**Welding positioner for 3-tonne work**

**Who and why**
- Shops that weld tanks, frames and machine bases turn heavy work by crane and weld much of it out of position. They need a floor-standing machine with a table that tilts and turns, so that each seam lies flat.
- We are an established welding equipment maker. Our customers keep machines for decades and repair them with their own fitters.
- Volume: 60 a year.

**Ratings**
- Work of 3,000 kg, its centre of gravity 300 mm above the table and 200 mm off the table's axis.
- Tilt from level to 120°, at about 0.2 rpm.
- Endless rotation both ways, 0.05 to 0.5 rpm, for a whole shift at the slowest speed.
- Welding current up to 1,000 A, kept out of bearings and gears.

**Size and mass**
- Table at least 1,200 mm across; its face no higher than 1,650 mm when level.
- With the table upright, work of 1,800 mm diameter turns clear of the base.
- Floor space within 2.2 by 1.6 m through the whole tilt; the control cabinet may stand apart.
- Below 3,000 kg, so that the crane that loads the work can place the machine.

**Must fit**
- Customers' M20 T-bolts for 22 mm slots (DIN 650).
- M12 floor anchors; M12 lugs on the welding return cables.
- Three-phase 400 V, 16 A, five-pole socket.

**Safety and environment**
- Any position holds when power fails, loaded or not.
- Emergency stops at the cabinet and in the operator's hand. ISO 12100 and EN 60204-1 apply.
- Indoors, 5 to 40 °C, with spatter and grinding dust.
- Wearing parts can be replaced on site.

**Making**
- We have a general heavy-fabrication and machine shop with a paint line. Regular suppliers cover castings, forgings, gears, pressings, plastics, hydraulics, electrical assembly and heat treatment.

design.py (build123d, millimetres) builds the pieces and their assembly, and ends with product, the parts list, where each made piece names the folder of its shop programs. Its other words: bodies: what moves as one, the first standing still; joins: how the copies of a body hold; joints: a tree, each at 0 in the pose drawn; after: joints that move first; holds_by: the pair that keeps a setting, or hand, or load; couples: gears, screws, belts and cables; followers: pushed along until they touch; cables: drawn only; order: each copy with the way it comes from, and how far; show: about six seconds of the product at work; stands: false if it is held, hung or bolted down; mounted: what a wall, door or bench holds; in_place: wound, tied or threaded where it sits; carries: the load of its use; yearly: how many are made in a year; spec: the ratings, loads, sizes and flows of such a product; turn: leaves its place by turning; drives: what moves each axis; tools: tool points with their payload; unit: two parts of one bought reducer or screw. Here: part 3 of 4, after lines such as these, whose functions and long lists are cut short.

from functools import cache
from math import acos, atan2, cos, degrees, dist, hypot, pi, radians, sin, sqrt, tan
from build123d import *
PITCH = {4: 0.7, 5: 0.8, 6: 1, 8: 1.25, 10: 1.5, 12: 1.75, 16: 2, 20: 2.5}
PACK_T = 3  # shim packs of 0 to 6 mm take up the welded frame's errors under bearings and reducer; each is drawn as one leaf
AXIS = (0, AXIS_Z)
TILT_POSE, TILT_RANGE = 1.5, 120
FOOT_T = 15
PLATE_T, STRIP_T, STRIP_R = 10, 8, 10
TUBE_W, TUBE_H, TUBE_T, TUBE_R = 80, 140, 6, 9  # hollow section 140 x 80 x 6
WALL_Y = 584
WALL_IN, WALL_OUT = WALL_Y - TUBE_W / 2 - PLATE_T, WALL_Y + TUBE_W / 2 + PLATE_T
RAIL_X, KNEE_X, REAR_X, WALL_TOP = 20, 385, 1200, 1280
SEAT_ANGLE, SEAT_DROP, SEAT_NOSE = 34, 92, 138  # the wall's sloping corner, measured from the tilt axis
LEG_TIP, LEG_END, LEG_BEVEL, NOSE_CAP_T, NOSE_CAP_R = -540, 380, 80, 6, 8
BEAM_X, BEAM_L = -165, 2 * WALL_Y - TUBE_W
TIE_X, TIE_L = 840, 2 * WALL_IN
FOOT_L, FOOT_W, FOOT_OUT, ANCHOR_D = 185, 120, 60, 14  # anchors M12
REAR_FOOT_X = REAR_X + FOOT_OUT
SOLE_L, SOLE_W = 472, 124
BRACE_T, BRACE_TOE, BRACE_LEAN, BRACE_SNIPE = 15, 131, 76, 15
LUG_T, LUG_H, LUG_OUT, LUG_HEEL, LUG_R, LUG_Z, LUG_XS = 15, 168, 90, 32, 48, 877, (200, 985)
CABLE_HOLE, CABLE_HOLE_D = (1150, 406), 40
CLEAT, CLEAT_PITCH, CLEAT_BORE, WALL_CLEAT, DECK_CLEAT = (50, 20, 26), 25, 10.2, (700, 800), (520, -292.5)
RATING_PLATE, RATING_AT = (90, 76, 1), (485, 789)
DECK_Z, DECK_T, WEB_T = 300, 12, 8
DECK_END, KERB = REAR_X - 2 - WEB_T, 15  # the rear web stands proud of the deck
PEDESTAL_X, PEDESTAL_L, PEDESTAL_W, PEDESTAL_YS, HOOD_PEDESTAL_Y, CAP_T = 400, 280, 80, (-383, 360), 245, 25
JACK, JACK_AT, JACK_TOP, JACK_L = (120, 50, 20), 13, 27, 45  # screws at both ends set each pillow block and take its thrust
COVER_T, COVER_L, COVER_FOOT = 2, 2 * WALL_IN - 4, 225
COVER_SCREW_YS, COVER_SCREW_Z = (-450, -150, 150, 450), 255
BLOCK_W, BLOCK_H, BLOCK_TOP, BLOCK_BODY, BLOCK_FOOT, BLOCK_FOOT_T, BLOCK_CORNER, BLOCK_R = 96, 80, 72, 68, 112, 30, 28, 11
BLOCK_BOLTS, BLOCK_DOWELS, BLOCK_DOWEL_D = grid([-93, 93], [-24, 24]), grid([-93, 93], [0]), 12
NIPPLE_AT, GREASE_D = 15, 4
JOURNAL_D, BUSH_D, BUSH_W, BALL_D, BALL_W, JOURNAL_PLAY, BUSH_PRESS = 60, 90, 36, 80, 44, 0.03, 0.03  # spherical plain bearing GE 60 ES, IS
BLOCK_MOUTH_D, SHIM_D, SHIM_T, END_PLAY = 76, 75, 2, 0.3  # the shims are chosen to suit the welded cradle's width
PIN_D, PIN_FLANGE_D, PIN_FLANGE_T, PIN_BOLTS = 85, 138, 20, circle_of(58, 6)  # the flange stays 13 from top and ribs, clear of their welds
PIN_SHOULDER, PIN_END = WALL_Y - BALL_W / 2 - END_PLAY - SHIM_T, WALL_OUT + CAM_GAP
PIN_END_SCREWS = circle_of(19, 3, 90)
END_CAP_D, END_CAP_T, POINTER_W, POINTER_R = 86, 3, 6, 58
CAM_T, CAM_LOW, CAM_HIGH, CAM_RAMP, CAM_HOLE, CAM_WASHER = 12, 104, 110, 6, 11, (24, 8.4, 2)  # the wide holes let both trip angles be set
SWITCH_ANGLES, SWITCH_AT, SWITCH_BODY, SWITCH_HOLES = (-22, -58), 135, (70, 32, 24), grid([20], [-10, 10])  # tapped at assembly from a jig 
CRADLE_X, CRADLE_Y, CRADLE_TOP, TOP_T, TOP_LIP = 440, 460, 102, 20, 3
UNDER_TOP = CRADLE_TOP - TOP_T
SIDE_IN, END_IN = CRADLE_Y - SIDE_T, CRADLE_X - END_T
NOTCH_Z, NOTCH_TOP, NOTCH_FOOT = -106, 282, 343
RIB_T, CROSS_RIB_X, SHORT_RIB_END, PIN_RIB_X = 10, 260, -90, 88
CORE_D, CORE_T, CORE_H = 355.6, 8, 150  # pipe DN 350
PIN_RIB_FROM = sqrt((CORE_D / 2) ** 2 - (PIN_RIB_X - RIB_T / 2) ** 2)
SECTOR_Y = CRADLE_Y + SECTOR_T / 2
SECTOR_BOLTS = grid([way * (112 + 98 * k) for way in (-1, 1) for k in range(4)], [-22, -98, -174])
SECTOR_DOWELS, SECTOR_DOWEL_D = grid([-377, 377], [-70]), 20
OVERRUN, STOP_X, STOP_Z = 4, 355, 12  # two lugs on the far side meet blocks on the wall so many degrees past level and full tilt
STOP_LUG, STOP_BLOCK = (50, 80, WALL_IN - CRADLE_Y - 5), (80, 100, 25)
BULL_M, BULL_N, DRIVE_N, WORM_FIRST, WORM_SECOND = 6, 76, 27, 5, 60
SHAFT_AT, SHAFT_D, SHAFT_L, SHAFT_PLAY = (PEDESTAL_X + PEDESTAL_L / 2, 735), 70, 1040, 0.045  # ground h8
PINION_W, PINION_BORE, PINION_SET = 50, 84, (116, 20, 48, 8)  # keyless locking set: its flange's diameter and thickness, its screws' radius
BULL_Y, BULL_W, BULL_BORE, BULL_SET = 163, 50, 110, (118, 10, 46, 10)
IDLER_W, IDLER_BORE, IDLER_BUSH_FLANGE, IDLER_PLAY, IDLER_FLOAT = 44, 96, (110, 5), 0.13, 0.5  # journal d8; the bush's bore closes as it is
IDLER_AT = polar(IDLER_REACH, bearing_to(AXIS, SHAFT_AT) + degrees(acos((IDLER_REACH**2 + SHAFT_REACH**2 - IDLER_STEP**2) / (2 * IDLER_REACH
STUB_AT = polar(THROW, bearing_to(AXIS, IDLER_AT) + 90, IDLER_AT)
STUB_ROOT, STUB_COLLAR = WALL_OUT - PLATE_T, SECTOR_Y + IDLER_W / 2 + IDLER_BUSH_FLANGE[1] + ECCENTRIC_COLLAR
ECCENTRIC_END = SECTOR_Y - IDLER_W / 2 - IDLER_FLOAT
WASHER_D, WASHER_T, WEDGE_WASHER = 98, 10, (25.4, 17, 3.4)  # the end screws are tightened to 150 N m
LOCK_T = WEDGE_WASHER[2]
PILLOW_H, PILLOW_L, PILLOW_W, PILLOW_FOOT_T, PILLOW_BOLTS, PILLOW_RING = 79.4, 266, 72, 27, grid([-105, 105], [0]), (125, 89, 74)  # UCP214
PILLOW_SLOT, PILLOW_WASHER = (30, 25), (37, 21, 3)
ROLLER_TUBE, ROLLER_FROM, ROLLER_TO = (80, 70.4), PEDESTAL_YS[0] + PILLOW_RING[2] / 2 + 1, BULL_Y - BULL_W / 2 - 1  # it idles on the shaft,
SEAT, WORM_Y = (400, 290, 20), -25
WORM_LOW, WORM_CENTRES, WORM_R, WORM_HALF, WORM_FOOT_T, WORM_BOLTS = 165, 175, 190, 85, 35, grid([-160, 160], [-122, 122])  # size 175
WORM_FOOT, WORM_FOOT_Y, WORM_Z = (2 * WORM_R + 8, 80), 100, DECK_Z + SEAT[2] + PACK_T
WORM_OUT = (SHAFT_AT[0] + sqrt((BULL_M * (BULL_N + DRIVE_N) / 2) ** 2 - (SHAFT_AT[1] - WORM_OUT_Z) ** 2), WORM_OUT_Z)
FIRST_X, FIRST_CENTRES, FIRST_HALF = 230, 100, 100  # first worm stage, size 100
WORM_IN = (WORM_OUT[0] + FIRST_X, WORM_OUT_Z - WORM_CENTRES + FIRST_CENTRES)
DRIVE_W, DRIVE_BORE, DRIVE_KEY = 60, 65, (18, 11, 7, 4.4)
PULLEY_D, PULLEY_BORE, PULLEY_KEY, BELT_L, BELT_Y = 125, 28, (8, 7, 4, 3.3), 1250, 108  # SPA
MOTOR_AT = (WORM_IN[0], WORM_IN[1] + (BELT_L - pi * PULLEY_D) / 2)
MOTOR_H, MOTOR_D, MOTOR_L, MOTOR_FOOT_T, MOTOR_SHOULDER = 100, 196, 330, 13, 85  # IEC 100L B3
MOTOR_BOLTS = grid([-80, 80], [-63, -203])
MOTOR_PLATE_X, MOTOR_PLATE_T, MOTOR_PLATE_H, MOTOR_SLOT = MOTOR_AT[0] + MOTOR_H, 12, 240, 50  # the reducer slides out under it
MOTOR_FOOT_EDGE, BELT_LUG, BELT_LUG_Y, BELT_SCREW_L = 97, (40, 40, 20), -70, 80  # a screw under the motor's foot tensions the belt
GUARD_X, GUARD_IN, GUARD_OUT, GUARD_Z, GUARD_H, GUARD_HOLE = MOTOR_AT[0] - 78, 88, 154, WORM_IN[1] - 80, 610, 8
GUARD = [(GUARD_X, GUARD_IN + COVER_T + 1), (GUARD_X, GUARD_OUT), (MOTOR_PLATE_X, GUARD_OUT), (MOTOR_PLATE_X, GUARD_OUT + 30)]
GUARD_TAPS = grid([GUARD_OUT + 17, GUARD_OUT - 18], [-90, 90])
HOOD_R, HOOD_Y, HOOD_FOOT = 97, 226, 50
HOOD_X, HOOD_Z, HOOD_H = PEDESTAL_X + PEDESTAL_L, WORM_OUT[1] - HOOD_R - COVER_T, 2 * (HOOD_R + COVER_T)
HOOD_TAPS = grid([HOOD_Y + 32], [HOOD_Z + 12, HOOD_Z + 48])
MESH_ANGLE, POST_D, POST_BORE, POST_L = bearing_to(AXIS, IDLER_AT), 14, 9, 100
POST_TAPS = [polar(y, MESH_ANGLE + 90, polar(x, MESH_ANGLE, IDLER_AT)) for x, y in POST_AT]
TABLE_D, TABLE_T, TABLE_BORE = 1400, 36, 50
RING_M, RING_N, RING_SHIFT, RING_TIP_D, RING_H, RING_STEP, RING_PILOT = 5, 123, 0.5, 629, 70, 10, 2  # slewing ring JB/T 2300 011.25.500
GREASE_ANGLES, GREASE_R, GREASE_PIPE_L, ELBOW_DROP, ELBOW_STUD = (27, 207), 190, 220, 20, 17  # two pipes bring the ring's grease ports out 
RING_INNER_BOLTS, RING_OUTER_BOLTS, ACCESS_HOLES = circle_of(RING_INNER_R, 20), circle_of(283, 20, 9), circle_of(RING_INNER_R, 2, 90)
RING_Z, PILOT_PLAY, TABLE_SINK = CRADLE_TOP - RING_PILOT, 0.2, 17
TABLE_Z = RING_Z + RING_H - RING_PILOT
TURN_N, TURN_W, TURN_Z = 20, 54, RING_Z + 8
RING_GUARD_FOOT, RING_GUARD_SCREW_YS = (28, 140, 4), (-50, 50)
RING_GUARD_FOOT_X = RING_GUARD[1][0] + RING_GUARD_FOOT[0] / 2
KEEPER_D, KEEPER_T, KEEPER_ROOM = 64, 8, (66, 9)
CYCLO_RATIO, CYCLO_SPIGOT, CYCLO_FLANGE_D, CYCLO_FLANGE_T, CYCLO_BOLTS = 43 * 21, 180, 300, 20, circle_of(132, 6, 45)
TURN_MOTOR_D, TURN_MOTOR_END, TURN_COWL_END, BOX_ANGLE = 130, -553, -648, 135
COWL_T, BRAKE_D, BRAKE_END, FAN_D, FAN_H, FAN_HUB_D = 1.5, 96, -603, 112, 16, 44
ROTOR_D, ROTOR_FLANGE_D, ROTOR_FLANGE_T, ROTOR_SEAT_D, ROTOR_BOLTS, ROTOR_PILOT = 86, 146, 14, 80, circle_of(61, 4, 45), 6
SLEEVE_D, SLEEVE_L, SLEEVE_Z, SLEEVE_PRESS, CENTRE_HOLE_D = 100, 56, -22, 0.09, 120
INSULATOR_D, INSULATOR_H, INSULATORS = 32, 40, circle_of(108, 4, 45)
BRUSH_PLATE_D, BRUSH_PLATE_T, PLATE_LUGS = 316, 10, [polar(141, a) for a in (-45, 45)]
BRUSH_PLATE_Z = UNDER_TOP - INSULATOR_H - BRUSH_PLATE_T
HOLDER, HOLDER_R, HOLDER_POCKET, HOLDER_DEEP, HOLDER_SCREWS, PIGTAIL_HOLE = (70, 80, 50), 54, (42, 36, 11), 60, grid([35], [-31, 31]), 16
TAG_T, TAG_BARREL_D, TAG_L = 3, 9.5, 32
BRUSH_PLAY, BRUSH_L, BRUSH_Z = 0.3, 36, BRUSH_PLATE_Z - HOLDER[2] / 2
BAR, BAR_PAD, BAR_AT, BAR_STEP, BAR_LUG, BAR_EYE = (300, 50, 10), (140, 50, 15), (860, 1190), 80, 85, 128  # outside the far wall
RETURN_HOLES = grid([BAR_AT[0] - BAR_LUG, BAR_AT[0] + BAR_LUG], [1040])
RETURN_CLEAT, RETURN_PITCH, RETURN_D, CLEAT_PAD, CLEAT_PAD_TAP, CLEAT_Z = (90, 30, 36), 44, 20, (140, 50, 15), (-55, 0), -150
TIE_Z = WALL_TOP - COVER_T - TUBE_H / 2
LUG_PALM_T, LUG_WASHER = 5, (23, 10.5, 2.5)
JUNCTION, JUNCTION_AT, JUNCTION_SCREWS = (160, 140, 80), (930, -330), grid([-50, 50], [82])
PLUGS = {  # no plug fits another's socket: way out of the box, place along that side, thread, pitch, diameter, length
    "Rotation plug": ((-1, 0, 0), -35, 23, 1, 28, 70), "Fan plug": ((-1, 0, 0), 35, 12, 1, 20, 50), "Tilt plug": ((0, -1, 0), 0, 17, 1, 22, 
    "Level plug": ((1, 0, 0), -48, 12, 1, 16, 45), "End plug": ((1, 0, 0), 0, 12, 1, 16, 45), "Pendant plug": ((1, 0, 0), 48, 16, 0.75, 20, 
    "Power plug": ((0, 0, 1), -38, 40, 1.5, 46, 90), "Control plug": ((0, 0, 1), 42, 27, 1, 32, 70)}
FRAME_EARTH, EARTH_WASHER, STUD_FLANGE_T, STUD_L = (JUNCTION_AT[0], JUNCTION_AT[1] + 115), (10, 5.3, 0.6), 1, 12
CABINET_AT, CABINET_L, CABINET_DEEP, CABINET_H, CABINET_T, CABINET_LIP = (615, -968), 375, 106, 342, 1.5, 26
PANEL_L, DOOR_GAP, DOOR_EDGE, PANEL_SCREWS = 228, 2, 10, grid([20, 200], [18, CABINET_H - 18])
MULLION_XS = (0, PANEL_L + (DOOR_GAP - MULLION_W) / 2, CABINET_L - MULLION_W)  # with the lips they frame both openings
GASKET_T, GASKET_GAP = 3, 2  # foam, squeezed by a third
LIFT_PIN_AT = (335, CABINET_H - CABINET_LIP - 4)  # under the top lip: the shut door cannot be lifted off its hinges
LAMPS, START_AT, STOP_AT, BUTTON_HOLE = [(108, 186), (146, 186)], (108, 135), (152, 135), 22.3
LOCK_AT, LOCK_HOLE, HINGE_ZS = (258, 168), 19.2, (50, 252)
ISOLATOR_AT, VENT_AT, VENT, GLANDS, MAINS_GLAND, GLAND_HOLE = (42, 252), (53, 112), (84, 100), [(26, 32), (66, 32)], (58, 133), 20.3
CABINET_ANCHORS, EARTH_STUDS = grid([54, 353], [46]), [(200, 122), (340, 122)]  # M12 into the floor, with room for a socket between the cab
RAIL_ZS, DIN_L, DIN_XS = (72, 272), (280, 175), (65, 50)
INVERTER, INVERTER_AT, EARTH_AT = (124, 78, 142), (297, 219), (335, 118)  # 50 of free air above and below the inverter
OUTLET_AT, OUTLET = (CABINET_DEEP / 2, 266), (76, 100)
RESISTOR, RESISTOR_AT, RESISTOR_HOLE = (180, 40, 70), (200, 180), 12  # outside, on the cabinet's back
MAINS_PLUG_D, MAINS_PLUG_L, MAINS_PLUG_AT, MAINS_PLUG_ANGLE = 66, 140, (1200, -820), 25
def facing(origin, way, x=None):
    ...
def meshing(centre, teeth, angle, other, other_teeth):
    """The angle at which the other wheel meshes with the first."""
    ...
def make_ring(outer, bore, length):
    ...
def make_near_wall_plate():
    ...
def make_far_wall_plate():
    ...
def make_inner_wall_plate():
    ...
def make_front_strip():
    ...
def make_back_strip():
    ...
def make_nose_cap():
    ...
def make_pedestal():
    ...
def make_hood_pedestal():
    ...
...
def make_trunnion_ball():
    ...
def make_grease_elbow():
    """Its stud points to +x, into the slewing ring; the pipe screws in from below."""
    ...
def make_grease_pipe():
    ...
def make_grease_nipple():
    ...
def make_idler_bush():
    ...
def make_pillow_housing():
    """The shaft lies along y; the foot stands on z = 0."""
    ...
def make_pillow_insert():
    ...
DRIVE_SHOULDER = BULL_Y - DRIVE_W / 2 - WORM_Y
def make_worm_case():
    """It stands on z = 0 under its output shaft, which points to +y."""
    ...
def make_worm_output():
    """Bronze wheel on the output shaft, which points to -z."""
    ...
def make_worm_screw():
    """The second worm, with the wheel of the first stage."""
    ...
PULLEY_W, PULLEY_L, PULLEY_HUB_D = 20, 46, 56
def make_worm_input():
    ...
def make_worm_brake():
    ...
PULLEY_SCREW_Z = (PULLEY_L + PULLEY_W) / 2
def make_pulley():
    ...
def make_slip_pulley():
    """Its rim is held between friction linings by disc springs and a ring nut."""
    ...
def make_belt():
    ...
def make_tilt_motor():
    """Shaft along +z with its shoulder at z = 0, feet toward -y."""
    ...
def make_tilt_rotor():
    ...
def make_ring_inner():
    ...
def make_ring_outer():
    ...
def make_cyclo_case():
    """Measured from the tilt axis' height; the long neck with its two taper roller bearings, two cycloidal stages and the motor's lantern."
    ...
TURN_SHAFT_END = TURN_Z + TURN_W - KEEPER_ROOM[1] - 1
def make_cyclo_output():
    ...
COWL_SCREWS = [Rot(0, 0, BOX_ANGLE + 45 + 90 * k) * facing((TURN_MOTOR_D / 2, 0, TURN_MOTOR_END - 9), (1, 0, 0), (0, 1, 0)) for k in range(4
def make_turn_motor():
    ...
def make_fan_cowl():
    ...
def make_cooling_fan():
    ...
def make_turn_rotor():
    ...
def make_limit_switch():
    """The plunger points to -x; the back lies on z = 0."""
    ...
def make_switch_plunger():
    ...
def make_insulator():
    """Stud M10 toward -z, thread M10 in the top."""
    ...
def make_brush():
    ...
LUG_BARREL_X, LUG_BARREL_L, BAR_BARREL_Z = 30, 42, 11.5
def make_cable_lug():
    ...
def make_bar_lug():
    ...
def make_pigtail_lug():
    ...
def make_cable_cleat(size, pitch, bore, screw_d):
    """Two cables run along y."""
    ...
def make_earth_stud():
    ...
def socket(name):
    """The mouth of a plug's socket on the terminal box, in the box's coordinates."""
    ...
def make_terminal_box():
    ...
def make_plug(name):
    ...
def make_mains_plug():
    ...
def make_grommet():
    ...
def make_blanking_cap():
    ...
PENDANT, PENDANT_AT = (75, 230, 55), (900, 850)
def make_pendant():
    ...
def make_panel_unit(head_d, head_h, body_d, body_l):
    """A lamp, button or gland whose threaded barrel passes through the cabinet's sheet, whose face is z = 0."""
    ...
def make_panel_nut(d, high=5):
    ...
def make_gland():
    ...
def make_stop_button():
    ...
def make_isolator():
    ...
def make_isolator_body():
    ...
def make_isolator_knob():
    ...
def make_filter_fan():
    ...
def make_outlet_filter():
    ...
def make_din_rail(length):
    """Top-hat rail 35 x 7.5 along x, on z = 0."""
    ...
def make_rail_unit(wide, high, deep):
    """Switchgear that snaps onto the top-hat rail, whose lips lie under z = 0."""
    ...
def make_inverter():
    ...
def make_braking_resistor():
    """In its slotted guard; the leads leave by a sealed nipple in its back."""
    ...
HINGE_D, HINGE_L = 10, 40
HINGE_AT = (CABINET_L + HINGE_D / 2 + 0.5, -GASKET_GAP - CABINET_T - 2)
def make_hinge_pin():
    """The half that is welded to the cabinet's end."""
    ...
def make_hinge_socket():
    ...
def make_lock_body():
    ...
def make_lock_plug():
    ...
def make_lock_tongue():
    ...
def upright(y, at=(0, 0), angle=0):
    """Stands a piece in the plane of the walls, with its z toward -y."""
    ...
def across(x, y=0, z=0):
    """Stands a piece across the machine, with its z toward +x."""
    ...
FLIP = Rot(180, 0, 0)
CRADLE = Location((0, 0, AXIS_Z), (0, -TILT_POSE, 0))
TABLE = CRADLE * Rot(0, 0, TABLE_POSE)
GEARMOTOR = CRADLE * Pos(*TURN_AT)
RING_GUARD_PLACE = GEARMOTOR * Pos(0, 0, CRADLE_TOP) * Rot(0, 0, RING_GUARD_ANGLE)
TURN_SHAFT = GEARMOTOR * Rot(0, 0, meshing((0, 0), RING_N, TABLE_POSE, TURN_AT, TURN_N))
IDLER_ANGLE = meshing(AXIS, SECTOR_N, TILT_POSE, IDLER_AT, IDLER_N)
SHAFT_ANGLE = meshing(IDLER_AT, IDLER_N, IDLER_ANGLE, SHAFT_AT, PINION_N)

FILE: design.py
DRIVE_ANGLE = meshing(SHAFT_AT, BULL_N, SHAFT_ANGLE, WORM_OUT, DRIVE_N)
SHAFT = upright(0, SHAFT_AT, SHAFT_ANGLE)
REDUCER = Pos(WORM_OUT[0], WORM_Y, WORM_Z)
MOTOR = facing((MOTOR_AT[0], MOTOR_SHOULDER, MOTOR_AT[1]), (0, 1, 0), (0, 0, -1))
SIDES = (-1, 1)  # near, far
PADS = [upright(way * WALL_Y, AXIS, SEAT_ANGLE) * Pos(0, -BLOCK_H) * Rot(-90, 0, 0) for way in SIDES]
PINS = [CRADLE * upright(-SIDE_IN), CRADLE * upright(SIDE_IN) * Rot(0, 180, 0)]
BLOCKS = [upright(way * WALL_Y, AXIS, SEAT_ANGLE) * Rot(0, 90 + 90 * way, 0) for way in SIDES]
STOP_BLOCKS = [upright(WALL_IN, AXIS, tilt) * Pos(way * STOP_X, STOP_Z - STOP_BLOCK[1] / 2) for tilt, way in ((-OVERRUN, 1), (TILT_RANGE + OVERRUN, -1))]
ECCENTRICS = [facing((IDLER_AT[0], way * STUB_COLLAR, IDLER_AT[1]), (0, -way, 0), (STUB_AT[0] - IDLER_AT[0], 0, STUB_AT[1] - IDLER_AT[1])) for way in SIDES]
PINIONS = [SHAFT * FLIP * Pos(0, 0, way * SECTOR_Y - PINION_W / 2) for way in SIDES]
BULL = SHAFT * FLIP * Pos(0, 0, BULL_Y - BULL_W / 2)
WORM_BRAKE = upright(WORM_Y - FIRST_HALF, WORM_IN)
TENSIONER = Pos(MOTOR_PLATE_X + MOTOR_PLATE_T - BELT_LUG[0] / 2, BELT_LUG_Y, MOTOR_AT[1] - MOTOR_PLATE_H / 2) * FLIP
ELBOWS = [CRADLE * Rot(0, 0, angle) * Pos(GREASE_R, 0, RING_Z + RING_H / 2) for angle in GREASE_ANGLES]
GREASE_PIPES = [place * Pos(0, 0, 8 - ELBOW_DROP - GREASE_PIPE_L) for place in ELBOWS]
PULLEYS = [facing((x, BELT_Y - PULLEY_W / 2, z), (0, 1, 0), (1, 0, 0)) for x, z in (WORM_IN, MOTOR_AT)]
PILLOWS = [Pos(SHAFT_AT[0], y, SHAFT_AT[1] - PILLOW_H) for y in PEDESTAL_YS]
INSERTS = [upright(y, SHAFT_AT, SHAFT_ANGLE) for y in PEDESTAL_YS]
JACKS = [facing((SHAFT_AT[0] + way * PEDESTAL_L / 2, y, SHAFT_AT[1] - PILLOW_H + JACK_AT), (way, 0, 0), (0, 0, 1)) for y in PEDESTAL_YS for way in SIDES]
JACK_GAP = (PEDESTAL_L - PILLOW_L) / 2
SWITCHES = [upright(WALL_OUT, AXIS, angle) * Pos(SWITCH_AT, 0) * FLIP for angle in SWITCH_ANGLES]
WASHERS = [facing((STUB_AT[0], way * ECCENTRIC_END, STUB_AT[1]), (0, -way, 0)) for way in SIDES] + [facing((WORM_OUT[0], BULL_Y + DRIVE_W / 2, WORM_OUT[1]), (0, 1, 0))]
WASHERS += [TABLE * Pos(0, 0, SLEEVE_Z) * FLIP]
RING_SEATS = [CRADLE * Pos(x, y, RING_Z + RING_H - RING_STEP) for x, y in RING_INNER_BOLTS]
REDUCER_FEET = [REDUCER * Pos(x, y, WORM_FOOT_T) for x, y in WORM_BOLTS]
BRUSHES = [CRADLE * Location((0, 0, BRUSH_Z), angle) for angle in BRUSH_ANGLES]
BRUSH_SEATS = [CRADLE * Location((x, y, BRUSH_PLATE_Z)) * FLIP for x, y in INSULATORS]
TAGS = [place * Pos(HOLDER_R + x, y, -HOLDER[2] / 2) * FLIP for place in BRUSHES for x, y in HOLDER_SCREWS]
BAR_FACE = facing((BAR_AT[0], WALL_OUT + BAR_PAD[2] + INSULATOR_H + BAR[2], BAR_AT[1]), (0, 1, 0), (1, 0, 0))
BAR_SEATS = [BAR_FACE * Pos(*at) for at in BAR_HOLES]
LUGS = [CRADLE * Location((x, y, BRUSH_PLATE_Z), angle) * FLIP for (x, y), angle in zip(PLATE_LUGS, (45, -45))]
LUGS += [BAR_FACE * Location((x, y, 0), 90) for x, y in BAR_TAPS]
RETURN_CLEATS = [CRADLE * facing((CORE_D / 2, 0, CLEAT_Z), (-1, 0, 0), (0, 1, 0)), facing((TIE_X, 0, TIE_Z - TUBE_H / 2), (0, 0, -1), (0, 1, 0))]
TERMINAL_BOX = Pos(*JUNCTION_AT, DECK_Z)
BOX = Pos(*CABINET_AT)
FRONT = BOX * upright(-GASKET_GAP)
FACE = FRONT * Pos(0, 0, CABINET_T)
BACK = BOX * upright(CABINET_DEEP - CABINET_T)
STUDS = [FRONT * Pos(*at) * FLIP for at in EARTH_STUDS]
EARTHS = [BACK * Pos(*EARTH_AT), *[place * Pos(0, 0, STUD_FLANGE_T) for place in STUDS], Pos(*FRAME_EARTH, DECK_Z)]  # cabinet, panel, door and frame
CLEATS = [Location((*DECK_CLEAT, DECK_Z), 90), facing((WALL_CLEAT[0], WALL_OUT, WALL_CLEAT[1]), (0, 1, 0), (1, 0, 0))]
GUARD_SCREWS = [facing((MOTOR_PLATE_X - COVER_T, y, MOTOR_AT[1] + z), (-1, 0, 0)) for y, z in GUARD_TAPS] + [across(HOOD_X + COVER_T, y, z) for y, z in HOOD_TAPS]
POSTS = [facing((x, way * WALL_IN, z), (0, -way, 0)) for way in SIDES for x, z in POST_TAPS]


def on_end(at, way):
    """A place on the cabinet's left (-1) or right (1) end."""
    return BOX * facing((CABINET_L + CABINET_T if way > 0 else -CABINET_T, *at), (way, 0, 0), (0, way, 0))


ENTRIES = [on_end(GLANDS[0], -1), on_end(GLANDS[1], -1), on_end(MAINS_GLAND, 1)]
MAINS_PLUG = Location((*MAINS_PLUG_AT, MAINS_PLUG_D / 2), MAINS_PLUG_ANGLE) * across(0)


def on_rail(row, x):
    return BACK * Pos(DIN_XS[row] + x, RAIL_ZS[row], 7.5)


def spot(place, x=0, y=0, z=0):
    return [round(v, 3) for v in (place * Pos(x, y, z)).position]


def heading(place, x=0, y=0, z=1):
    return [round(v, 6) for v in (place * Pos(x, y, z)).position - place.position]


if __name__ == "__main__":
    inner_plate, front_strip, back_strip, nose_cap, leg = make_inner_wall_plate(), make_front_strip(), make_back_strip(), make_nose_cap(), make_leg()
    foot, sole, brace, lug, pad, stub = make_foot_plate(), make_sole_plate(), make_knee_brace(), make_lifting_lug(), make_bearing_pad(), make_idler_stub()
    web, pedestal, pedestal_cap = make_deck_web(), make_pedestal(), make_pedestal_cap()
    block, bush, pin, sector = make_trunnion_block(), make_trunnion_bush(), make_trunnion_pin(), make_sector()
    side, end, pin_rib = make_cradle_side(), make_cradle_end(), make_trunnion_rib()
    idler, idler_bush, pinion, washer, eccentric = make_idler(), make_idler_bush(), make_tilt_pinion(), make_end_washer(), make_idler_eccentric()
    pillow, insert, ball, pinion_set = make_pillow_housing(), make_pillow_insert(), make_trunnion_ball(), make_locking_set(PINION_BORE, PINION_W, *PINION_SET)
    block_pack, pillow_pack, reducer_pack, stop_lug, stop_block = make_block_pack(), make_pillow_pack(), make_reducer_pack(), make_stop_lug(), make_stop_block()
    elbow, grease_pipe, bar_lug, mullion = make_grease_elbow(), make_grease_pipe(), make_bar_lug(), make_mullion()
    cleat, return_cleat = make_cable_cleat(CLEAT, CLEAT_PITCH, CLEAT_BORE, 6), make_cable_cleat(RETURN_CLEAT, RETURN_PITCH, RETURN_D + 0.2, 8)
    holder, brush, spring, insulator, cable_lug = make_brush_holder(), make_brush(), make_brush_spring(), make_insulator(), make_cable_lug()
    switch, plunger, grommet, gland, nipple = make_limit_switch(), make_switch_plunger(), make_grommet(), make_gland(), make_grease_nipple()
    lamp, hinge_pin, hinge_socket = make_panel_unit(28, 12, 22, 40), make_hinge_pin(), make_hinge_socket()
    screw, grub, dowel, button = cache(make_cap_screw), cache(make_set_screw), cache(make_dowel), cache(make_button_screw)
    jack_lug, wedge_washer, tag, earth_stud, post = make_jack_lug(), make_ring(*WEDGE_WASHER), make_pigtail_lug(), make_earth_stud(), make_guard_post()
    pinion_guard, guard_plate, guard_end, ring, nut = make_pinion_guard(), make_guard_plate(), make_guard_end(), cache(make_ring), cache(make_nut)
    motor_washer, button_nut, gland_nut = make_ring(20, 10.5, 2), make_panel_nut(22), make_panel_nut(20)

    assembly = Compound(children=[
        upright(PLATE_T - WALL_OUT) * make_near_wall_plate(),  # Near wall plate-1
        upright(WALL_OUT) * make_far_wall_plate(),  # Far wall plate-1
        *[upright(y) * inner_plate for y in (-WALL_IN, WALL_IN + PLATE_T)],  # Inner wall plate
        *[upright(way * WALL_Y + TUBE_W / 2) * front_strip for way in SIDES],  # Front strip
        *[upright(way * WALL_Y + TUBE_W / 2) * back_strip for way in SIDES],  # Back strip
        *[place * Pos(0, 0, -PACK_T) * pad for place in PADS],  # Bearing pad
        *[place * block_pack for place in PADS],  # Block pack
        *[place * stop_block for place in STOP_BLOCKS],  # Stop block
        *[facing((STUB_AT[0], way * STUB_ROOT, STUB_AT[1]), (0, -way, 0)) * stub for way in SIDES],  # Idler stub
        *[Pos(LEG_FROM + LEG_L / 2, way * WALL_Y, FOOT_T + TUBE_H / 2) * leg for way in SIDES],  # Leg
        *[upright(way * WALL_Y + TUBE_W / 2) * nose_cap for way in SIDES],  # Nose cap
        *[Location((x, way * WALL_Y, 0), angle) * foot for way in SIDES for x, angle in ((LEG_TIP - FOOT_OUT, 0), (REAR_FOOT_X, 180))],  # Foot plate
        *[Pos(RAIL_X + SOLE_L / 2, way * WALL_Y) * sole for way in SIDES],  # Sole plate
        *[upright(way * WALL_Y + BRACE_T / 2) * brace for way in SIDES],  # Knee brace
        *[facing((x - way * LUG_T / 2, way * WALL_OUT, LUG_Z), (way, 0, 0), (0, way, 0)) * lug for way in SIDES for x in LUG_XS],  # Lifting lug
        Location((BEAM_X, 0, FOOT_T + TUBE_H / 2), 90) * make_cross_beam(),  # Cross beam-1
        Location((TIE_X, 0, TIE_Z), 90) * make_top_tie(),  # Top tie-1
        *[across(x, 0, FOOT_T + WEB_H / 2) * web for x in WEB_XS],  # Deck web
        across(DECK_END, 0, FOOT_T + REAR_WEB_H / 2) * make_rear_web(),  # Rear web-1
        Pos(0, 0, DECK_Z - DECK_T) * make_deck_plate(),  # Deck plate-1
        REDUCER * Pos(0, 0, -PACK_T - SEAT[2]) * make_reducer_seat(),  # Reducer seat-1
        *[REDUCER * Rot(0, 0, angle) * Pos(0, WORM_FOOT_Y) * reducer_pack for angle in (180, 0)],  # Reducer pack
        *[Pos(PEDESTAL_X, y - PEDESTAL_W / 2, DECK_Z) * pedestal for y in PEDESTAL_YS],  # Pedestal
        Pos(PEDESTAL_X, HOOD_PEDESTAL_Y - PEDESTAL_W / 2, DECK_Z) * make_hood_pedestal(),  # Hood pedestal-1
        *[place * Pos(0, 0, -PACK_T - CAP_T) * pedestal_cap for place in PILLOWS],  # Pedestal cap
        *[place * pillow_pack for place in PILLOWS],  # Pillow pack
        *[place * Pos(-JACK_TAPS[0][0], 0) * jack_lug for place in JACKS],  # Jack lug
        *[place * Pos(0, 0, JACK_L - JACK_GAP) * screw(16, JACK_L) for place in JACKS],  # Jack screw
        *[place * Pos(0, 0, JACK[2]) * nut(16, 24, 14.8) for place in JACKS],  # Jack nut
        BAR_FACE * Pos(0, 0, -BAR[2] - INSULATOR_H - BAR_PAD[2]) * make_bar_pad(),  # Bar pad-1
        across(MOTOR_PLATE_X, 0, MOTOR_AT[1]) * make_motor_plate(),  # Motor plate-1
        TENSIONER * make_belt_lug(),  # Belt lug-1
        TENSIONER * Pos(0, 0, BELT_SCREW_L - MOTOR_PLATE_H / 2 + MOTOR_FOOT_EDGE) * make_hex_screw(10, BELT_SCREW_L, 16, 6.4),  # Belt screw-1
        TENSIONER * Pos(0, 0, BELT_LUG[2]) * nut(10, 16, 8.4),  # Belt nut-1
        facing((SHAFT_AT[0], WALL_OUT, SHAFT_AT[1]), (0, 1, 0)) * make_blanking_cap(),  # Blanking cap-1
        upright(COVER_L / 2) * make_rear_cover(),  # Rear cover-1
        *[place * button(6, 12, 10.5, 3.3) for y in COVER_SCREW_YS for place in (Pos(TIE_X, y, WALL_TOP), across(REAR_X, y, COVER_SCREW_Z))],  # Cover screw
        upright(-WALL_OUT, RATING_AT) * make_rating_plate(),  # Rating plate-1
        *[place * block for place in BLOCKS],  # Trunnion block
        *[place * bush for place in BLOCKS],  # Trunnion bush
        *[place * ball for place in BLOCKS],  # Trunnion ball
        *[place * Pos(x, y, BLOCK_FOOT_T) * screw(16, 55) for place in PADS for x, y in BLOCK_BOLTS],  # Block screw
        *[place * Pos(x, y, -25) * dowel(BLOCK_DOWEL_D, 50) for place in PADS for x, y in BLOCK_DOWELS],  # Block dowel
        *[place * facing((BLOCK_BODY, NIPPLE_AT, 0), (1, 0, 0)) * nipple for place in BLOCKS],  # Grease nipple
        CRADLE * Pos(0, 0, CRADLE_TOP) * make_cradle_top(),  # Cradle top-1
        *[place * side for place in PINS],  # Cradle side
        *[CRADLE * upright(CRADLE_Y + STOP_LUG[2], (way * STOP_X, STOP_Z + STOP_LUG[1] / 2)) * stop_lug for way in (1, -1)],  # Stop lug
        *[CRADLE * across(x) * end for x in (-CRADLE_X, END_IN)],  # Cradle end
        CRADLE * across(-CROSS_RIB_X - RIB_T / 2) * make_front_rib(),  # Front rib-1
        CRADLE * across(CROSS_RIB_X - RIB_T / 2, 0, (UNDER_TOP + NOTCH_Z) / 2) * make_rear_rib(),  # Rear rib-1
        CRADLE * Pos(0, 0, UNDER_TOP - CORE_H) * make_centre_tube(),  # Centre tube-1
        CRADLE * facing((CORE_D / 2, 0, CLEAT_Z - CLEAT_PAD_TAP[0]), (1, 0, 0), (0, 0, 1)) * make_cleat_pad(),  # Cleat pad-1
        *[CRADLE * across(x - RIB_T / 2, way * (SIDE_IN + PIN_RIB_FROM) / 2, UNDER_TOP - CORE_H / 2) * pin_rib for way in SIDES for x in (-PIN_RIB_X, PIN_RIB_X)],  # Trunnion rib
        *[place * pin for place in PINS],  # Trunnion pin
        *[place * Pos(0, 0, PIN_STEP) * ring(SHIM_D, JOURNAL_D, SHIM_T) for place in PINS],  # Shim
        *[place * Pos(x, y, PIN_BACK) * FLIP * screw(12, 40) for place in PINS for x, y in PIN_BOLTS],  # Pin screw
        *[CRADLE * upright(way * SECTOR_Y) * sector for way in SIDES],  # Sector
        *[place * Pos(x, y) * FLIP * screw(12, 50) for place in PINS for x, y in SECTOR_BOLTS],  # Sector screw
        *[place * Pos(x, y) * dowel(SECTOR_DOWEL_D, 50) for place in PINS for x, y in SECTOR_DOWELS],  # Sector dowel
        PINS[0] * Pos(0, 0, PIN_L) * make_pointer_cap(),  # Pointer cap-1
        *[PINS[0] * Pos(x, y, PIN_L + END_CAP_T) * button(8, 16, 14, 4.4) for x, y in PIN_END_SCREWS],  # Pointer screw
        CRADLE * upright(PIN_END + CAM_T) * make_limit_cam(),  # Limit cam-1
        *[PINS[1] * Pos(x, y, PIN_L + CAM_T) * ring(*CAM_WASHER) for x, y in PIN_END_SCREWS],  # Cam washer
        *[PINS[1] * Pos(x, y, PIN_L + CAM_T + CAM_WASHER[2]) * screw(8, 25) for x, y in PIN_END_SCREWS],  # Cam screw
        *[place * switch for place in SWITCHES],  # Limit switch
        *[place * plunger for place in SWITCHES],  # Switch plunger
        *[place * Pos(x, y, SWITCH_BODY[2]) * screw(5, 35) for place in SWITCHES for x, y in SWITCH_HOLES],  # Switch screw
        *[upright(way * SECTOR_Y + IDLER_W / 2, IDLER_AT, IDLER_ANGLE) * idler for way in SIDES],  # Idler
        *[facing((IDLER_AT[0], way * (SECTOR_Y + IDLER_W / 2), IDLER_AT[1]), (0, -way, 0)) * idler_bush for way in SIDES],  # Idler bush
        *[place * eccentric for place in ECCENTRICS],  # Idler eccentric
        *[place * washer for place in WASHERS],  # End washer
        *[place * wedge_washer for place in [*[seat * Pos(0, 0, WASHER_T) for seat in WASHERS], *REDUCER_FEET, *RING_SEATS]],  # Lock washer
        *[place * Pos(0, 0, WASHER_T + LOCK_T) * screw(16, 35) for place in WASHERS],  # End screw
        SHAFT * make_cross_shaft(),  # Cross shaft-1
        *[place * pinion for place in PINIONS],  # Tilt pinion
        *[place * pinion_set for place in PINIONS],  # Pinion locking set
        BULL * make_bull_gear(),  # Bull gear-1
        BULL * make_locking_set(BULL_BORE, BULL_W, *BULL_SET),  # Bull locking set-1
        upright(ROLLER_TO, SHAFT_AT) * make_cable_roller(),  # Cable roller-1
        *[place * pillow for place in PILLOWS],  # Pillow block
        *[place * insert for place in INSERTS],  # Pillow insert
        *[place * across((SHAFT_D - SHAFT_PLAY) / 2 + 10, 0, PILLOW_RING[2] / 2 - 7) * grub(10, 10) for place in INSERTS],  # Insert set screw
        *[place * Pos(x, y, PILLOW_FOOT_T) * ring(*PILLOW_WASHER) for place in PILLOWS for x, y in PILLOW_BOLTS],  # Pillow washer
        *[place * Pos(x, y, PILLOW_FOOT_T + PILLOW_WASHER[2]) * screw(20, 55) for place in PILLOWS for x, y in PILLOW_BOLTS],  # Pillow screw
        REDUCER * make_worm_case(),  # Worm reducer-1
        upright(WORM_Y, WORM_OUT, DRIVE_ANGLE) * make_worm_output(),  # Worm wheel shaft-1
        REDUCER * across(0, 0, WORM_LOW) * make_worm_screw(),  # Second worm-1
        upright(WORM_Y, WORM_IN) * make_worm_input(),  # First worm-1
        WORM_BRAKE * make_worm_brake(),  # Worm brake-1
        *[place * Pos(0, 0, LOCK_T) * screw(16, 60) for place in REDUCER_FEET],  # Reducer screw
        upright(BULL_Y + DRIVE_W / 2, WORM_OUT, DRIVE_ANGLE) * make_drive_pinion(),  # Drive pinion-1
        MOTOR * make_tilt_motor(),  # Tilt motor-1
        MOTOR * Rot(0, 0, -90) * make_tilt_rotor(),  # Tilt rotor-1
        *[MOTOR * facing((x, -MOTOR_H - MOTOR_PLATE_T - 2, z), (0, -1, 0)) * screw(10, 40) for x, z in MOTOR_BOLTS],  # Motor screw
        *[MOTOR * facing((x, -MOTOR_H - MOTOR_PLATE_T, z), (0, -1, 0)) * motor_washer for x, z in MOTOR_BOLTS],  # Motor washer
        *[MOTOR * facing((x, MOTOR_FOOT_T - MOTOR_H, z), (0, 1, 0), (0, 0, 1)) * nut(10, 16, 11.4) for x, z in MOTOR_BOLTS],  # Motor nut
        PULLEYS[0] * make_pulley(),  # Pulley-1
        PULLEYS[1] * make_slip_pulley(),  # Slip pulley-1
        *[place * across(PULLEY_BORE / 2 + PULLEY_KEY[1] - PULLEY_KEY[2] + 10, 0, PULLEY_SCREW_Z) * grub(6, 10) for place in PULLEYS],  # Pulley set screw
        upright(BELT_Y, WORM_IN) * make_belt(),  # V-belt-1
        Pos(0, 0, GUARD_Z) * make_belt_guard(),  # Belt guard-1
        *[Pos(*GUARD[0], z) * guard_end for z in (GUARD_Z, GUARD_Z + GUARD_H - COVER_T)],  # Guard end
        Pos(0, 0, GUARD_Z) * make_guard_back(),  # Guard back-1
        upright(HOOD_Y, WORM_OUT) * make_hood(),  # Hood-1
        Pos(0, 0, HOOD_Z) * make_hood_stand(),  # Hood stand-1
        *[place * button(6, 12, 10.5, 3.3) for place in GUARD_SCREWS],  # Guard screw
        *[upright(y, IDLER_AT, MESH_ANGLE) * pinion_guard for y in (POST_L - WALL_IN, WALL_IN - COVER_T)],  # Pinion guard
        *[upright(y, IDLER_AT, MESH_ANGLE) * guard_plate for y in (POST_L + COVER_T - WALL_IN, WALL_IN - POST_L)],  # Guard plate
        *[place * post for place in POSTS],  # Guard post
        *[place * Pos(0, 0, POST_L + COVER_T) * screw(8, 110) for place in POSTS],  # Post screw
        CRADLE * Pos(0, 0, RING_Z) * make_ring_inner(),  # Slewing ring inner-1
        TABLE * Pos(0, 0, RING_Z) * make_ring_outer(),  # Slewing ring gear-1
        *[place * Pos(0, 0, LOCK_T) * screw(16, 80) for place in RING_SEATS],  # Ring screw
        *[place * elbow for place in ELBOWS],  # Grease elbow
        *[place * grease_pipe for place in GREASE_PIPES],  # Grease pipe
        *[place * FLIP * nipple for place in GREASE_PIPES],  # Grease nipple
        TABLE * Pos(0, 0, TABLE_Z) * make_table(),  # Table-1
        *[TABLE * Pos(x, y, TABLE_Z + TABLE_T - TABLE_SINK) * screw(16, 40) for x, y in RING_OUTER_BOLTS],  # Table screw
        GEARMOTOR * make_cyclo_case(),  # Cycloidal reducer-1
        TURN_SHAFT * make_cyclo_output(),  # Cycloidal output-1
        GEARMOTOR * make_turn_motor(),  # Rotation motor-1
        GEARMOTOR * make_turn_rotor(),  # Rotation rotor-1
        GEARMOTOR * make_fan_cowl(),  # Fan cowl-1
        GEARMOTOR * Pos(0, 0, TURN_COWL_END + COWL_T) * make_cooling_fan(),  # Cooling fan-1
        *[GEARMOTOR * place * button(4, 8, 7.6, 2.2) for place in COWL_SCREWS],  # Cowl screw
        *[GEARMOTOR * Pos(x, y, UNDER_TOP - CYCLO_FLANGE_T) * FLIP * screw(12, 35) for x, y in CYCLO_BOLTS],  # Gearmotor screw
        TURN_SHAFT * Pos(0, 0, TURN_Z) * make_rotation_pinion(),  # Rotation pinion-1
        TURN_SHAFT * Pos(0, 0, TURN_SHAFT_END + 1) * make_pinion_keeper(),  # Pinion keeper-1
        TURN_SHAFT * Pos(0, 0, TURN_SHAFT_END + 1 + KEEPER_T) * make_keeper_screw(),  # Keeper screw-1
        RING_GUARD_PLACE * make_ring_guard(),  # Ring guard-1
        RING_GUARD_PLACE * Pos(RING_GUARD_FOOT_X, 0) * make_ring_guard_foot(),  # Ring guard foot-1
        *[RING_GUARD_PLACE * Pos(RING_GUARD_FOOT_X, y, RING_GUARD_FOOT[2]) * button(6, 12, 10.5, 3.3) for y in RING_GUARD_SCREW_YS],  # Guard screw
        TABLE * Pos(0, 0, SLEEVE_Z) * make_return_spindle(),  # Return spindle-1
        TABLE * Pos(0, 0, SLEEVE_Z) * make_return_sleeve(),  # Return sleeve-1
        *[TABLE * Pos(x, y, RING_Z + RING_H - ROTOR_FLANGE_T) * FLIP * screw(10, 30) for x, y in ROTOR_BOLTS],  # Spindle screw
        *[place * insulator for place in [seat * Pos(0, 0, -BRUSH_PLATE_T - INSULATOR_H) for seat in BRUSH_SEATS + BAR_SEATS]],  # Insulator
        CRADLE * Pos(0, 0, BRUSH_PLATE_Z) * make_brush_plate(),  # Brush plate-1
        BAR_FACE * Pos(0, 0, -BAR[2]) * make_return_bar(),  # Return bar-1
        *[place * cable_lug for place in LUGS[:2]],  # Cable lug
        *[place * bar_lug for place in LUGS[2:]],  # Bar lug
        *[place * Pos(0, 0, LUG_PALM_T) * ring(*LUG_WASHER) for place in LUGS],  # Lug washer
        *[place * Pos(0, 0, LUG_PALM_T + LUG_WASHER[2]) * screw(10, 20) for place in LUGS],  # Lug screw
        *[place * return_cleat for place in RETURN_CLEATS],  # Return cleat
        *[place * Pos(0, 0, RETURN_CLEAT[2]) * screw(8, 50) for place in RETURN_CLEATS],  # Return cleat screw
        *[place * screw(10, 25) for place in BRUSH_SEATS + BAR_SEATS],  # Insulator screw
        *[place * Pos(HOLDER_R, 0) * holder for place in BRUSHES],  # Brush holder
        *[place * brush for place in BRUSHES],  # Brush
        *[place * across(SLEEVE_D / 2 + BRUSH_L) * spring for place in BRUSHES],  # Brush spring
        *[place * tag for place in TAGS],  # Pigtail lug
        *[place * Pos(0, 0, TAG_T) * screw(8, 65) for place in TAGS],  # Holder screw
        *[place * cleat for place in CLEATS],  # Cable cleat
        *[place * Pos(0, 0, CLEAT[2]) * screw(6, 35) for place in CLEATS],  # Cleat screw
        TERMINAL_BOX * make_terminal_box(),  # Terminal box-1
        *[TERMINAL_BOX * Pos(x, y, 4) * screw(6, 16) for x, y in JUNCTION_SCREWS],  # Terminal box screw
        TERMINAL_BOX * socket("Rotation plug") * make_plug("Rotation plug"),  # Rotation plug-1
        TERMINAL_BOX * socket("Fan plug") * make_plug("Fan plug"),  # Fan plug-1
        TERMINAL_BOX * socket("Tilt plug") * make_plug("Tilt plug"),  # Tilt plug-1
        TERMINAL_BOX * socket("Level plug") * make_plug("Level plug"),  # Level plug-1
        TERMINAL_BOX * socket("End plug") * make_plug("End plug"),  # End plug-1
        TERMINAL_BOX * socket("Pendant plug") * make_plug("Pendant plug"),  # Pendant plug-1
        TERMINAL_BOX * socket("Power plug") * make_plug("Power plug"),  # Power plug-1
        TERMINAL_BOX * socket("Control plug") * make_plug("Control plug"),  # Control plug-1
        *[upright(y, CABLE_HOLE) * grommet for y in (PLATE_T - WALL_OUT, -WALL_IN, WALL_IN + PLATE_T, WALL_OUT)],  # Grommet
        *[upright(WALL_OUT, at) * grommet for at in RETURN_HOLES],  # Grommet
        facing((PENDANT_AT[0], WALL_OUT, PENDANT_AT[1]), (0, 1, 0), (-1, 0, 0)) * make_pendant(),  # Pendant-1
        BOX * across(0) * make_cabinet_shell(),  # Cabinet shell-1
        BOX * across(-CABINET_T) * make_switch_end(),  # Switch end-1
        BOX * across(CABINET_L) * make_mains_end(),  # Mains end-1
        *[BOX * upright(CABINET_T, (x, CABINET_LIP)) * mullion for x in MULLION_XS],  # Mullion
        FRONT * make_control_panel(),  # Control panel-1
        FRONT * make_cabinet_door(),  # Cabinet door-1
        FRONT * make_panel_gasket(),  # Panel gasket-1
        FRONT * make_door_gasket(),  # Door gasket-1
        FRONT * Pos(*LIFT_PIN_AT) * FLIP * make_earth_stud(),  # Lift pin-1
        *[FACE * Pos(*at) * button(4.2, 9.5, 8, 3) for at in PANEL_SCREWS],  # Panel screw
        *[BOX * Pos(*HINGE_AT, z) * hinge_pin for z in HINGE_ZS],  # Hinge pin
        *[BOX * Pos(*HINGE_AT, z + HINGE_L / 2) * hinge_socket for z in HINGE_ZS],  # Hinge socket
        FACE * Pos(*LOCK_AT) * make_lock_body(),  # Lock body-1
        FACE * Pos(*LOCK_AT) * make_lock_plug(),  # Lock plug-1
        FACE * Pos(*LOCK_AT) * make_lock_tongue(),  # Lock tongue-1
        FACE * Pos(*LOCK_AT) * make_panel_nut(19, 4),  # Lock nut-1
        *[FACE * Pos(*at) * lamp for at in LAMPS],  # Lamp
        FACE * Pos(*START_AT) * make_panel_unit(28, 10, 22, 40),  # Start button-1
        FACE * Pos(*STOP_AT) * make_stop_button(),  # Emergency stop-1
        *[FACE * Pos(*at) * button_nut for at in (*LAMPS, START_AT, STOP_AT)],  # Button nut
        on_end(ISOLATOR_AT, -1) * make_isolator(),  # Isolator-1
        on_end(ISOLATOR_AT, -1) * make_isolator_body(),  # Isolator body-1
        on_end(ISOLATOR_AT, -1) * Pos(0, 0, 5) * make_isolator_knob(),  # Isolator knob-1
        on_end(VENT_AT, -1) * make_filter_fan(),  # Filter fan-1
        on_end(OUTLET_AT, 1) * make_outlet_filter(),  # Outlet filter-1
        *[place * gland for place in ENTRIES],  # Gland
        *[place * gland_nut for place in ENTRIES],  # Gland nut
        BACK * Pos(DIN_XS[0], RAIL_ZS[0]) * make_din_rail(DIN_L[0]),  # Lower rail-1
        BACK * Pos(DIN_XS[1], RAIL_ZS[1]) * make_din_rail(DIN_L[1]),  # Upper rail-1

        *[BACK * Pos(x, z, -CABINET_T - t) * FLIP * button(4, 10, 7.6, 2.2) for (x, z), (t, _) in zip(BACK_SCREWS, BACK_TABS)],  # Mounting screw
        *[BACK * Pos(x, z, t) * nut(4, 7, 3.2) for (x, z), (_, t) in zip(BACK_SCREWS, BACK_TABS)],  # Mounting nut
        on_rail(0, 37) * make_rail_unit(54, 80, 68),  # Main breaker-1
        on_rail(0, 88) * make_rail_unit(45, 89, 78),  # Motor breaker-1
        on_rail(0, 138) * make_rail_unit(53, 90, 55),  # Power supply-1
        on_rail(0, 216) * make_rail_unit(100, 50, 44),  # Terminal row-1
        on_rail(1, 19) * make_rail_unit(17.5, 78, 60),  # Phase relay-1
        on_rail(1, 51) * make_rail_unit(44, 58, 56),  # Contactor-1
        on_rail(1, 119) * make_rail_unit(90, 58, 56),  # Reversing contactor-1
        BACK * Pos(*RESISTOR_AT, -CABINET_T) * FLIP * make_braking_resistor(),  # Braking resistor-1
        BACK * Pos(*INVERTER_AT) * make_inverter(),  # Inverter-1
        *[place * button(5, 12, 9.5, 2.75) for place in (EARTHS[0] * Pos(0, 0, -CABINET_T) * FLIP, EARTHS[3] * Pos(0, 0, EARTH_WASHER[2]))],  # Earth screw
        *[place * earth_stud for place in STUDS],  # Earth stud
        *[place * ring(*EARTH_WASHER) for place in EARTHS],  # Earth washer
        *[place * Pos(0, 0, EARTH_WASHER[2]) * nut(5, 8, 4.7) for place in EARTHS[:3]],  # Earth nut
        MAINS_PLUG * make_mains_plug(),  # Mains plug-1
    ])


def every(name, count, first=1):
    return [f"{name}-{k}" for k in range(first, first + count)]


def made(name, material, finish, **more):
    return {name: {"folder": name.lower().replace(" ", "_"), "material": material, "finish": finish, **more}}


def bought(name, what, finish=None, material=None, grams=None, **more):
    return {name: {"bought": what, **{k: v for k, v in dict(finish=finish, material=material, grams=grams).items() if v}, **more}}


def thread(d, start, end, male=False, pitch=None):
    return {"male": male, "d": d, "pitch": pitch or PITCH[d], "from": list(start), "to": list(end)}


def barrel(d, length=14):
    return [thread(d, (0, 0, 0), (0, 0, -length), True, 1.5)]


def panel_nut(d, high=5):
    return [thread(d, (0, 0, -CABINET_T), (0, 0, -CABINET_T - high), False, 1.5)]


def put(copies, way=None, travel=None, path=None):
    step = {"put": [copies] if isinstance(copies, str) else copies}
    return step | ({"path": path} if path else {"from": list(way), "travel": travel} if way else {})


def joined(how, one, *others):
    return [[one, other, how] for other in others]


def point(body, place, at, way):
    return [body, spot(place, *at), heading(place, *way)]


def cable(d, *through, finish="black rubber"):
    return {"d": d, "finish": finish, "through": list(through)}


def fixed(at, way):
    return ["frame", list(at), list(way)]


def at_plug(name, way=-1):
    return point("frame", TERMINAL_BOX * socket(name + " plug"), (0, 0, PLUGS[name + " plug"][-1]), (0, 0, way))


def inside(*points):
    return [point("frame", BOX, at, way) for at, way in points]


def wire(*points):
    """A bundle of cores in the cabinet."""
    return cable(4, *inside(*points), finish="grey plastic")


BLUE, ORANGE, PALE, GREEN, SILVER, DARK = "#1c6fd0 paint", "#e8501e paint", "#e6e8e4 paint", "#5f806c paint", "#9a9c9e paint", "blackened steel"
S235, S355, C45, ALLOY, DC01 = "mild steel S235", "structural steel S355", "steel C45", "alloy steel 42CrMo4", "steel DC01"
WORM = "two-stage worm reducer, centres 100 and 175, 5:1 and 60:1, self-locking, 1600 N m, with 8 N m spring brake on its input shaft"
GEARMOTOR_NAME = "two-stage cycloidal reducer 903:1, 1250 N m, slewing-drive neck on taper rollers for 40 kN, splined shaft, with compact brake motor 1.1 kW 2850 rpm 400 V"
COOLING = "forced cooling fan unit 130 mm, 24 V 8 W"
TILT_MOTOR = "three-phase motor, frame 100L on feet, 2.2 kW, 1430 rpm, 230/400 V"
SLEWING_RING = "four-point ball slewing ring bearing 011.25.500 with seals, 123 teeth of module 5, outer race tapped"
PILLOW, LIMIT = "pillow block bearing UCP214, shaft 70", "roller plunger limit switch 24 V 3 A, 2 NC that open 2 mm apart"
TRUNNION = "spherical plain bearing GE 60 ES-2RS, 60 x 90 x 44, 245 kN"
HINGE, LOCK, ISOLATOR = "weld-on hinge 10 x 40", "cam lock 19 mm", "rotary isolator 3-pole 400 V 16 A"
PLUG_KINDS = {"Rotation plug": ("power plug M23, 6 + PE, 630 V 20 A", 150), "Fan plug": ("plug M12, T-coded, 2 poles used, 24 V", 35), "Tilt plug": ("power plug M17, 3 + PE, 630 V 14 A", 70),
              "Level plug": ("plug M12, A-coded, 4 poles, 24 V", 20), "End plug": ("plug M12, B-coded, 4 poles, 24 V", 20), "Pendant plug": ("signal plug M16, 14 poles, 24 V", 40),
              "Power plug": ("power plug M40, 11 + PE, 630 V 16 A", 420), "Control plug": ("signal plug M27, 26 poles, 24 V", 160)}
X, Y, Z, NX, NY, NZ = (1, 0, 0), (0, 1, 0), (0, 0, 1), (-1, 0, 0), (0, -1, 0), (0, 0, -1)
UP, DOWN, AHEAD, ASTERN = heading(CRADLE), heading(CRADLE, z=-1), heading(CRADLE, -1, 0, 0), heading(CRADLE, 1, 0, 0)
TILT_AXIS = [0, -1, 0]
OUTER_PLATES = ("Near wall plate-1", "Far wall plate-1")
WORM_END = -DRIVE_SHOULDER - DRIVE_W + 2
PULLEY_THREAD = [thread(6, (PULLEY_HUB_D / 2, 0, PULLEY_SCREW_Z), (PULLEY_BORE / 2 + PULLEY_KEY[3], 0, PULLEY_SCREW_Z))]
MOTOR_BOXES = GEARMOTOR * Rot(0, 0, BOX_ANGLE)
HOLE_X, HOLE_Z = CABLE_HOLE


def wall_steps(k):
    """Welds up the near (1) or far (2) wall, lying on its outer plate."""
    inward, outward = (Y, NY) if k == 1 else (NY, Y)
    return {"group": f"wall {k}", "steps": [
        put(OUTER_PLATES[k - 1]), *[put(f"{name}-{k}", inward, 200) for name in ("Idler stub", "Leg", "Front strip", "Bearing pad", "Back strip", "Inner wall plate")],
        *[put(every("Stop block", 2), inward, 40), put("Bar pad-1", outward, 40)] * (k - 1),
        put(f"Nose cap-{k}", NX, 120), put([f"Sole plate-{k}", *every("Foot plate", 2, 2 * k - 1)], NZ, 40),
        put(f"Knee brace-{k}", outward, 80), put(every("Lifting lug", 2, 2 * k - 1), outward, 40)]}


def wall_welds(k):
    outer, inner = OUTER_PLATES[k - 1], f"Inner wall plate-{k}"
    rim = [f"{name}-{k}" for name in ("Idler stub", "Leg", "Front strip", "Bearing pad", "Back strip", "Sole plate")] + [f"Foot plate-{2 * k}"]
    return (joined("weld", outer, *rim, *every("Lifting lug", 2, 2 * k - 1))
            + joined("weld", inner, *rim, *every("Deck web", 3), "Rear web-1", "Deck plate-1", "Motor plate-1", "Top tie-1")
            + joined("weld", f"Leg-{k}", f"Nose cap-{k}", f"Foot plate-{2 * k - 1}", "Cross beam-1") + joined("weld", f"Front strip-{k}", f"Knee brace-{k}"))


def trunnion_steps(k):
    inward, outward = (Y, NY) if k == 1 else (NY, Y)
    return [put(f"Trunnion pin-{k}", path=[[0, inward[1] * (PIN_L + 2), 0], [300 * v for v in DOWN]]), put(every("Pin screw", 6, 6 * k - 5), inward, 50),
            put(f"Sector-{k}", outward, 160), put(every("Sector dowel", 2, 2 * k - 1), outward, 80), put(every("Sector screw", 24, 24 * k - 23), inward, 60)]


def block_steps(k):
    inward, outward = (Y, NY) if k == 1 else (NY, Y)
    return [put(f"Shim-{k}", outward, 120), {"group": f"block {k}", "steps": [put(f"Trunnion block-{k}"), put([f"Trunnion bush-{k}", f"Trunnion ball-{k}"], inward, 110)]},
            put(f"@block {k}", outward, 120)]


def idler_steps(k):
    inward, outward = (Y, NY) if k == 1 else (NY, Y)
    return [put(f"Idler eccentric-{k}", path=[[0, inward[1] * 64, 0], [-150, 0, 600]]), {"group": f"idler {k}", "steps": [put(f"Idler-{k}"), put(f"Idler bush-{k}", outward, 60)]},
            put(f"@idler {k}", path=[[0, inward[1] * 50, 0], [-150, 0, 600]]), put(f"End washer-{k}", inward, 20), put(f"Lock washer-{k}", inward, 20), put(f"End screw-{k}", inward, 45),
            {"group": f"guard {k}", "steps": [put(f"Pinion guard-{k}"), put(every("Guard post", 2, 2 * k - 1), inward, 120)]},
            put(f"@guard {k}", heading(upright(0, AXIS, MESH_ANGLE), *X), 330),
            put(f"Guard plate-{k}", path=[[0, inward[1] * 6, 0], [160 * v for v in heading(upright(0, AXIS, MESH_ANGLE), *Y)], [-200, 0, 700]]),
            put(every("Post screw", 2, 2 * k - 1), inward, 115)]


def brush_steps(k):
    out = heading(BRUSHES[k - 1], 1, 0, 0)
    return [{"group": f"brush {k}", "steps": [put(f"Brush holder-{k}"), put(f"Brush spring-{k}", [-v for v in out], 70), put(f"Brush-{k}", [-v for v in out], 50)]},
            put(f"@brush {k}", path=[[6 * v for v in out], [300 * v for v in DOWN]]), put(every("Pigtail lug", 2, 2 * k - 1), DOWN, 20), put(every("Holder screw", 2, 2 * k - 1), DOWN, 75)]


def hanging_lead(d, start, way, plug):
    """From a terminal box of the rotation motor in a free loop to the floor, over the deck's edge and through the cleat to its socket."""
    y, z = DECK_CLEAT[1] + way * CLEAT_PITCH / 2, DECK_Z + CLEAT[2] / 2
    return cable(d, point("cradle", MOTOR_BOXES, start, NZ), fixed((-90, y + 100, 235), (0.55, 0, -1)), fixed((130, y + 70, d / 2 + 1), (1, -0.3, 0)), fixed((350, y, 170), Z),
                 fixed((352, y, 270), Z), fixed((410, y, DECK_Z + 28), X), fixed((DECK_CLEAT[0] - 15, y, z), X), fixed((DECK_CLEAT[0] + 15, y, z), X), fixed((660, y, z), X), at_plug(plug))


def through_wall_cleat(way):
    return [fixed((WALL_CLEAT[0] + way * CLEAT_PITCH / 2, WALL_OUT + CLEAT[2] / 2, WALL_CLEAT[1] + dz), NZ) for dz in (15, -15)]


def far_side_lead(d, start, bends, dx, dz, plug):
    """Down the far wall, through it and across the deck."""
    x, z = HOLE_X + dx, HOLE_Z + dz
    end = at_plug(plug)
    return cable(d, start, *bends, fixed((x - 60, WALL_OUT + 70, z + 20), (1, 0, -0.3)), fixed((x, WALL_OUT + 6, z), NY), fixed((x, WALL_IN - 6, z), NY),
                 fixed((x, 200, end[1][2]), NY), fixed((x, end[1][1] + 70, end[1][2]), NY), end)


def trunk_lead(d, plug, dx, gland):
    """From the terminal box through the near wall, along the floor and round the cabinet's back to its terminals."""
    x, entry, wide = HOLE_X + dx, on_end(GLANDS[gland], -1), 14 * (1 - gland)
    (left, front), floor, lane = CABINET_AT, d / 2 + 1, GLANDS[gland][0]
    back = front + CABINET_DEEP + 22 + wide
    return cable(d, at_plug(plug, 1), fixed((1050 - 6 * wide, -360 - wide, 540), (1, -0.4, 0)), fixed((x - 8, -460, HOLE_Z + 25), (0.3, -1, -0.7)),
                 fixed((x, 4 - WALL_IN, HOLE_Z), NY), fixed((x, -WALL_OUT - 4, HOLE_Z), NY),
                 fixed((x - 5, -WALL_OUT - 50, HOLE_Z - 70), NZ), fixed((x - 30, -WALL_OUT - 65, 130), (-0.2, -0.2, -1)), fixed((x - 190, back + 30, floor), (-1, -0.4, 0)),
                 fixed((left + 150, back, floor), NX), fixed((left - 20, back, floor), NX), fixed((left - 62 - wide, back - 42 - wide, 20), NY), point("frame", entry, (0, 0, 26), NZ),
                 point("frame", entry, (0, 0, -14), NZ), *inside(((75, lane, 12), X), ((215 + 2 * wide, lane, 12), X), ((262 + 3 * wide, 82, 47), Z)))


def return_lead(k, way):
    """From the brush plate through the cradle's cleat, in a loop that is taken up at full tilt to the cleat under the top tie, and through the far wall to the return bar."""
    y, half, (x, z) = way * RETURN_PITCH / 2, RETURN_CLEAT[1] / 2, RETURN_HOLES[1 - k]
    gripped = [point(body, place, (y, along * half, RETURN_CLEAT[2] / 2), Y) for body, place in zip(("cradle", "frame"), RETURN_CLEATS) for along in (-1, 1)]
    return cable(RETURN_D, point("cradle", LUGS[k], (LUG_BARREL_X, 0, LUG_BARREL_L), Z), *gripped[:2], fixed((450, y, 810), X), *gripped[2:],
                 fixed((TIE_X + 105 - y, 70, gripped[-1][1][2]), Y), fixed((x, WALL_IN - 20, z), Y), fixed((x, WALL_OUT + 4, z), Y),
                 point("frame", LUGS[3 - k], (LUG_BARREL_X + LUG_BARREL_L, 0, BAR_BARREL_Z), NX))


def earth_wire(*points):
    return cable(4, *points, finish="green and yellow plastic")


product = {
    "name": "Two-axis welding positioner, 3 t",
    "yearly": 60,
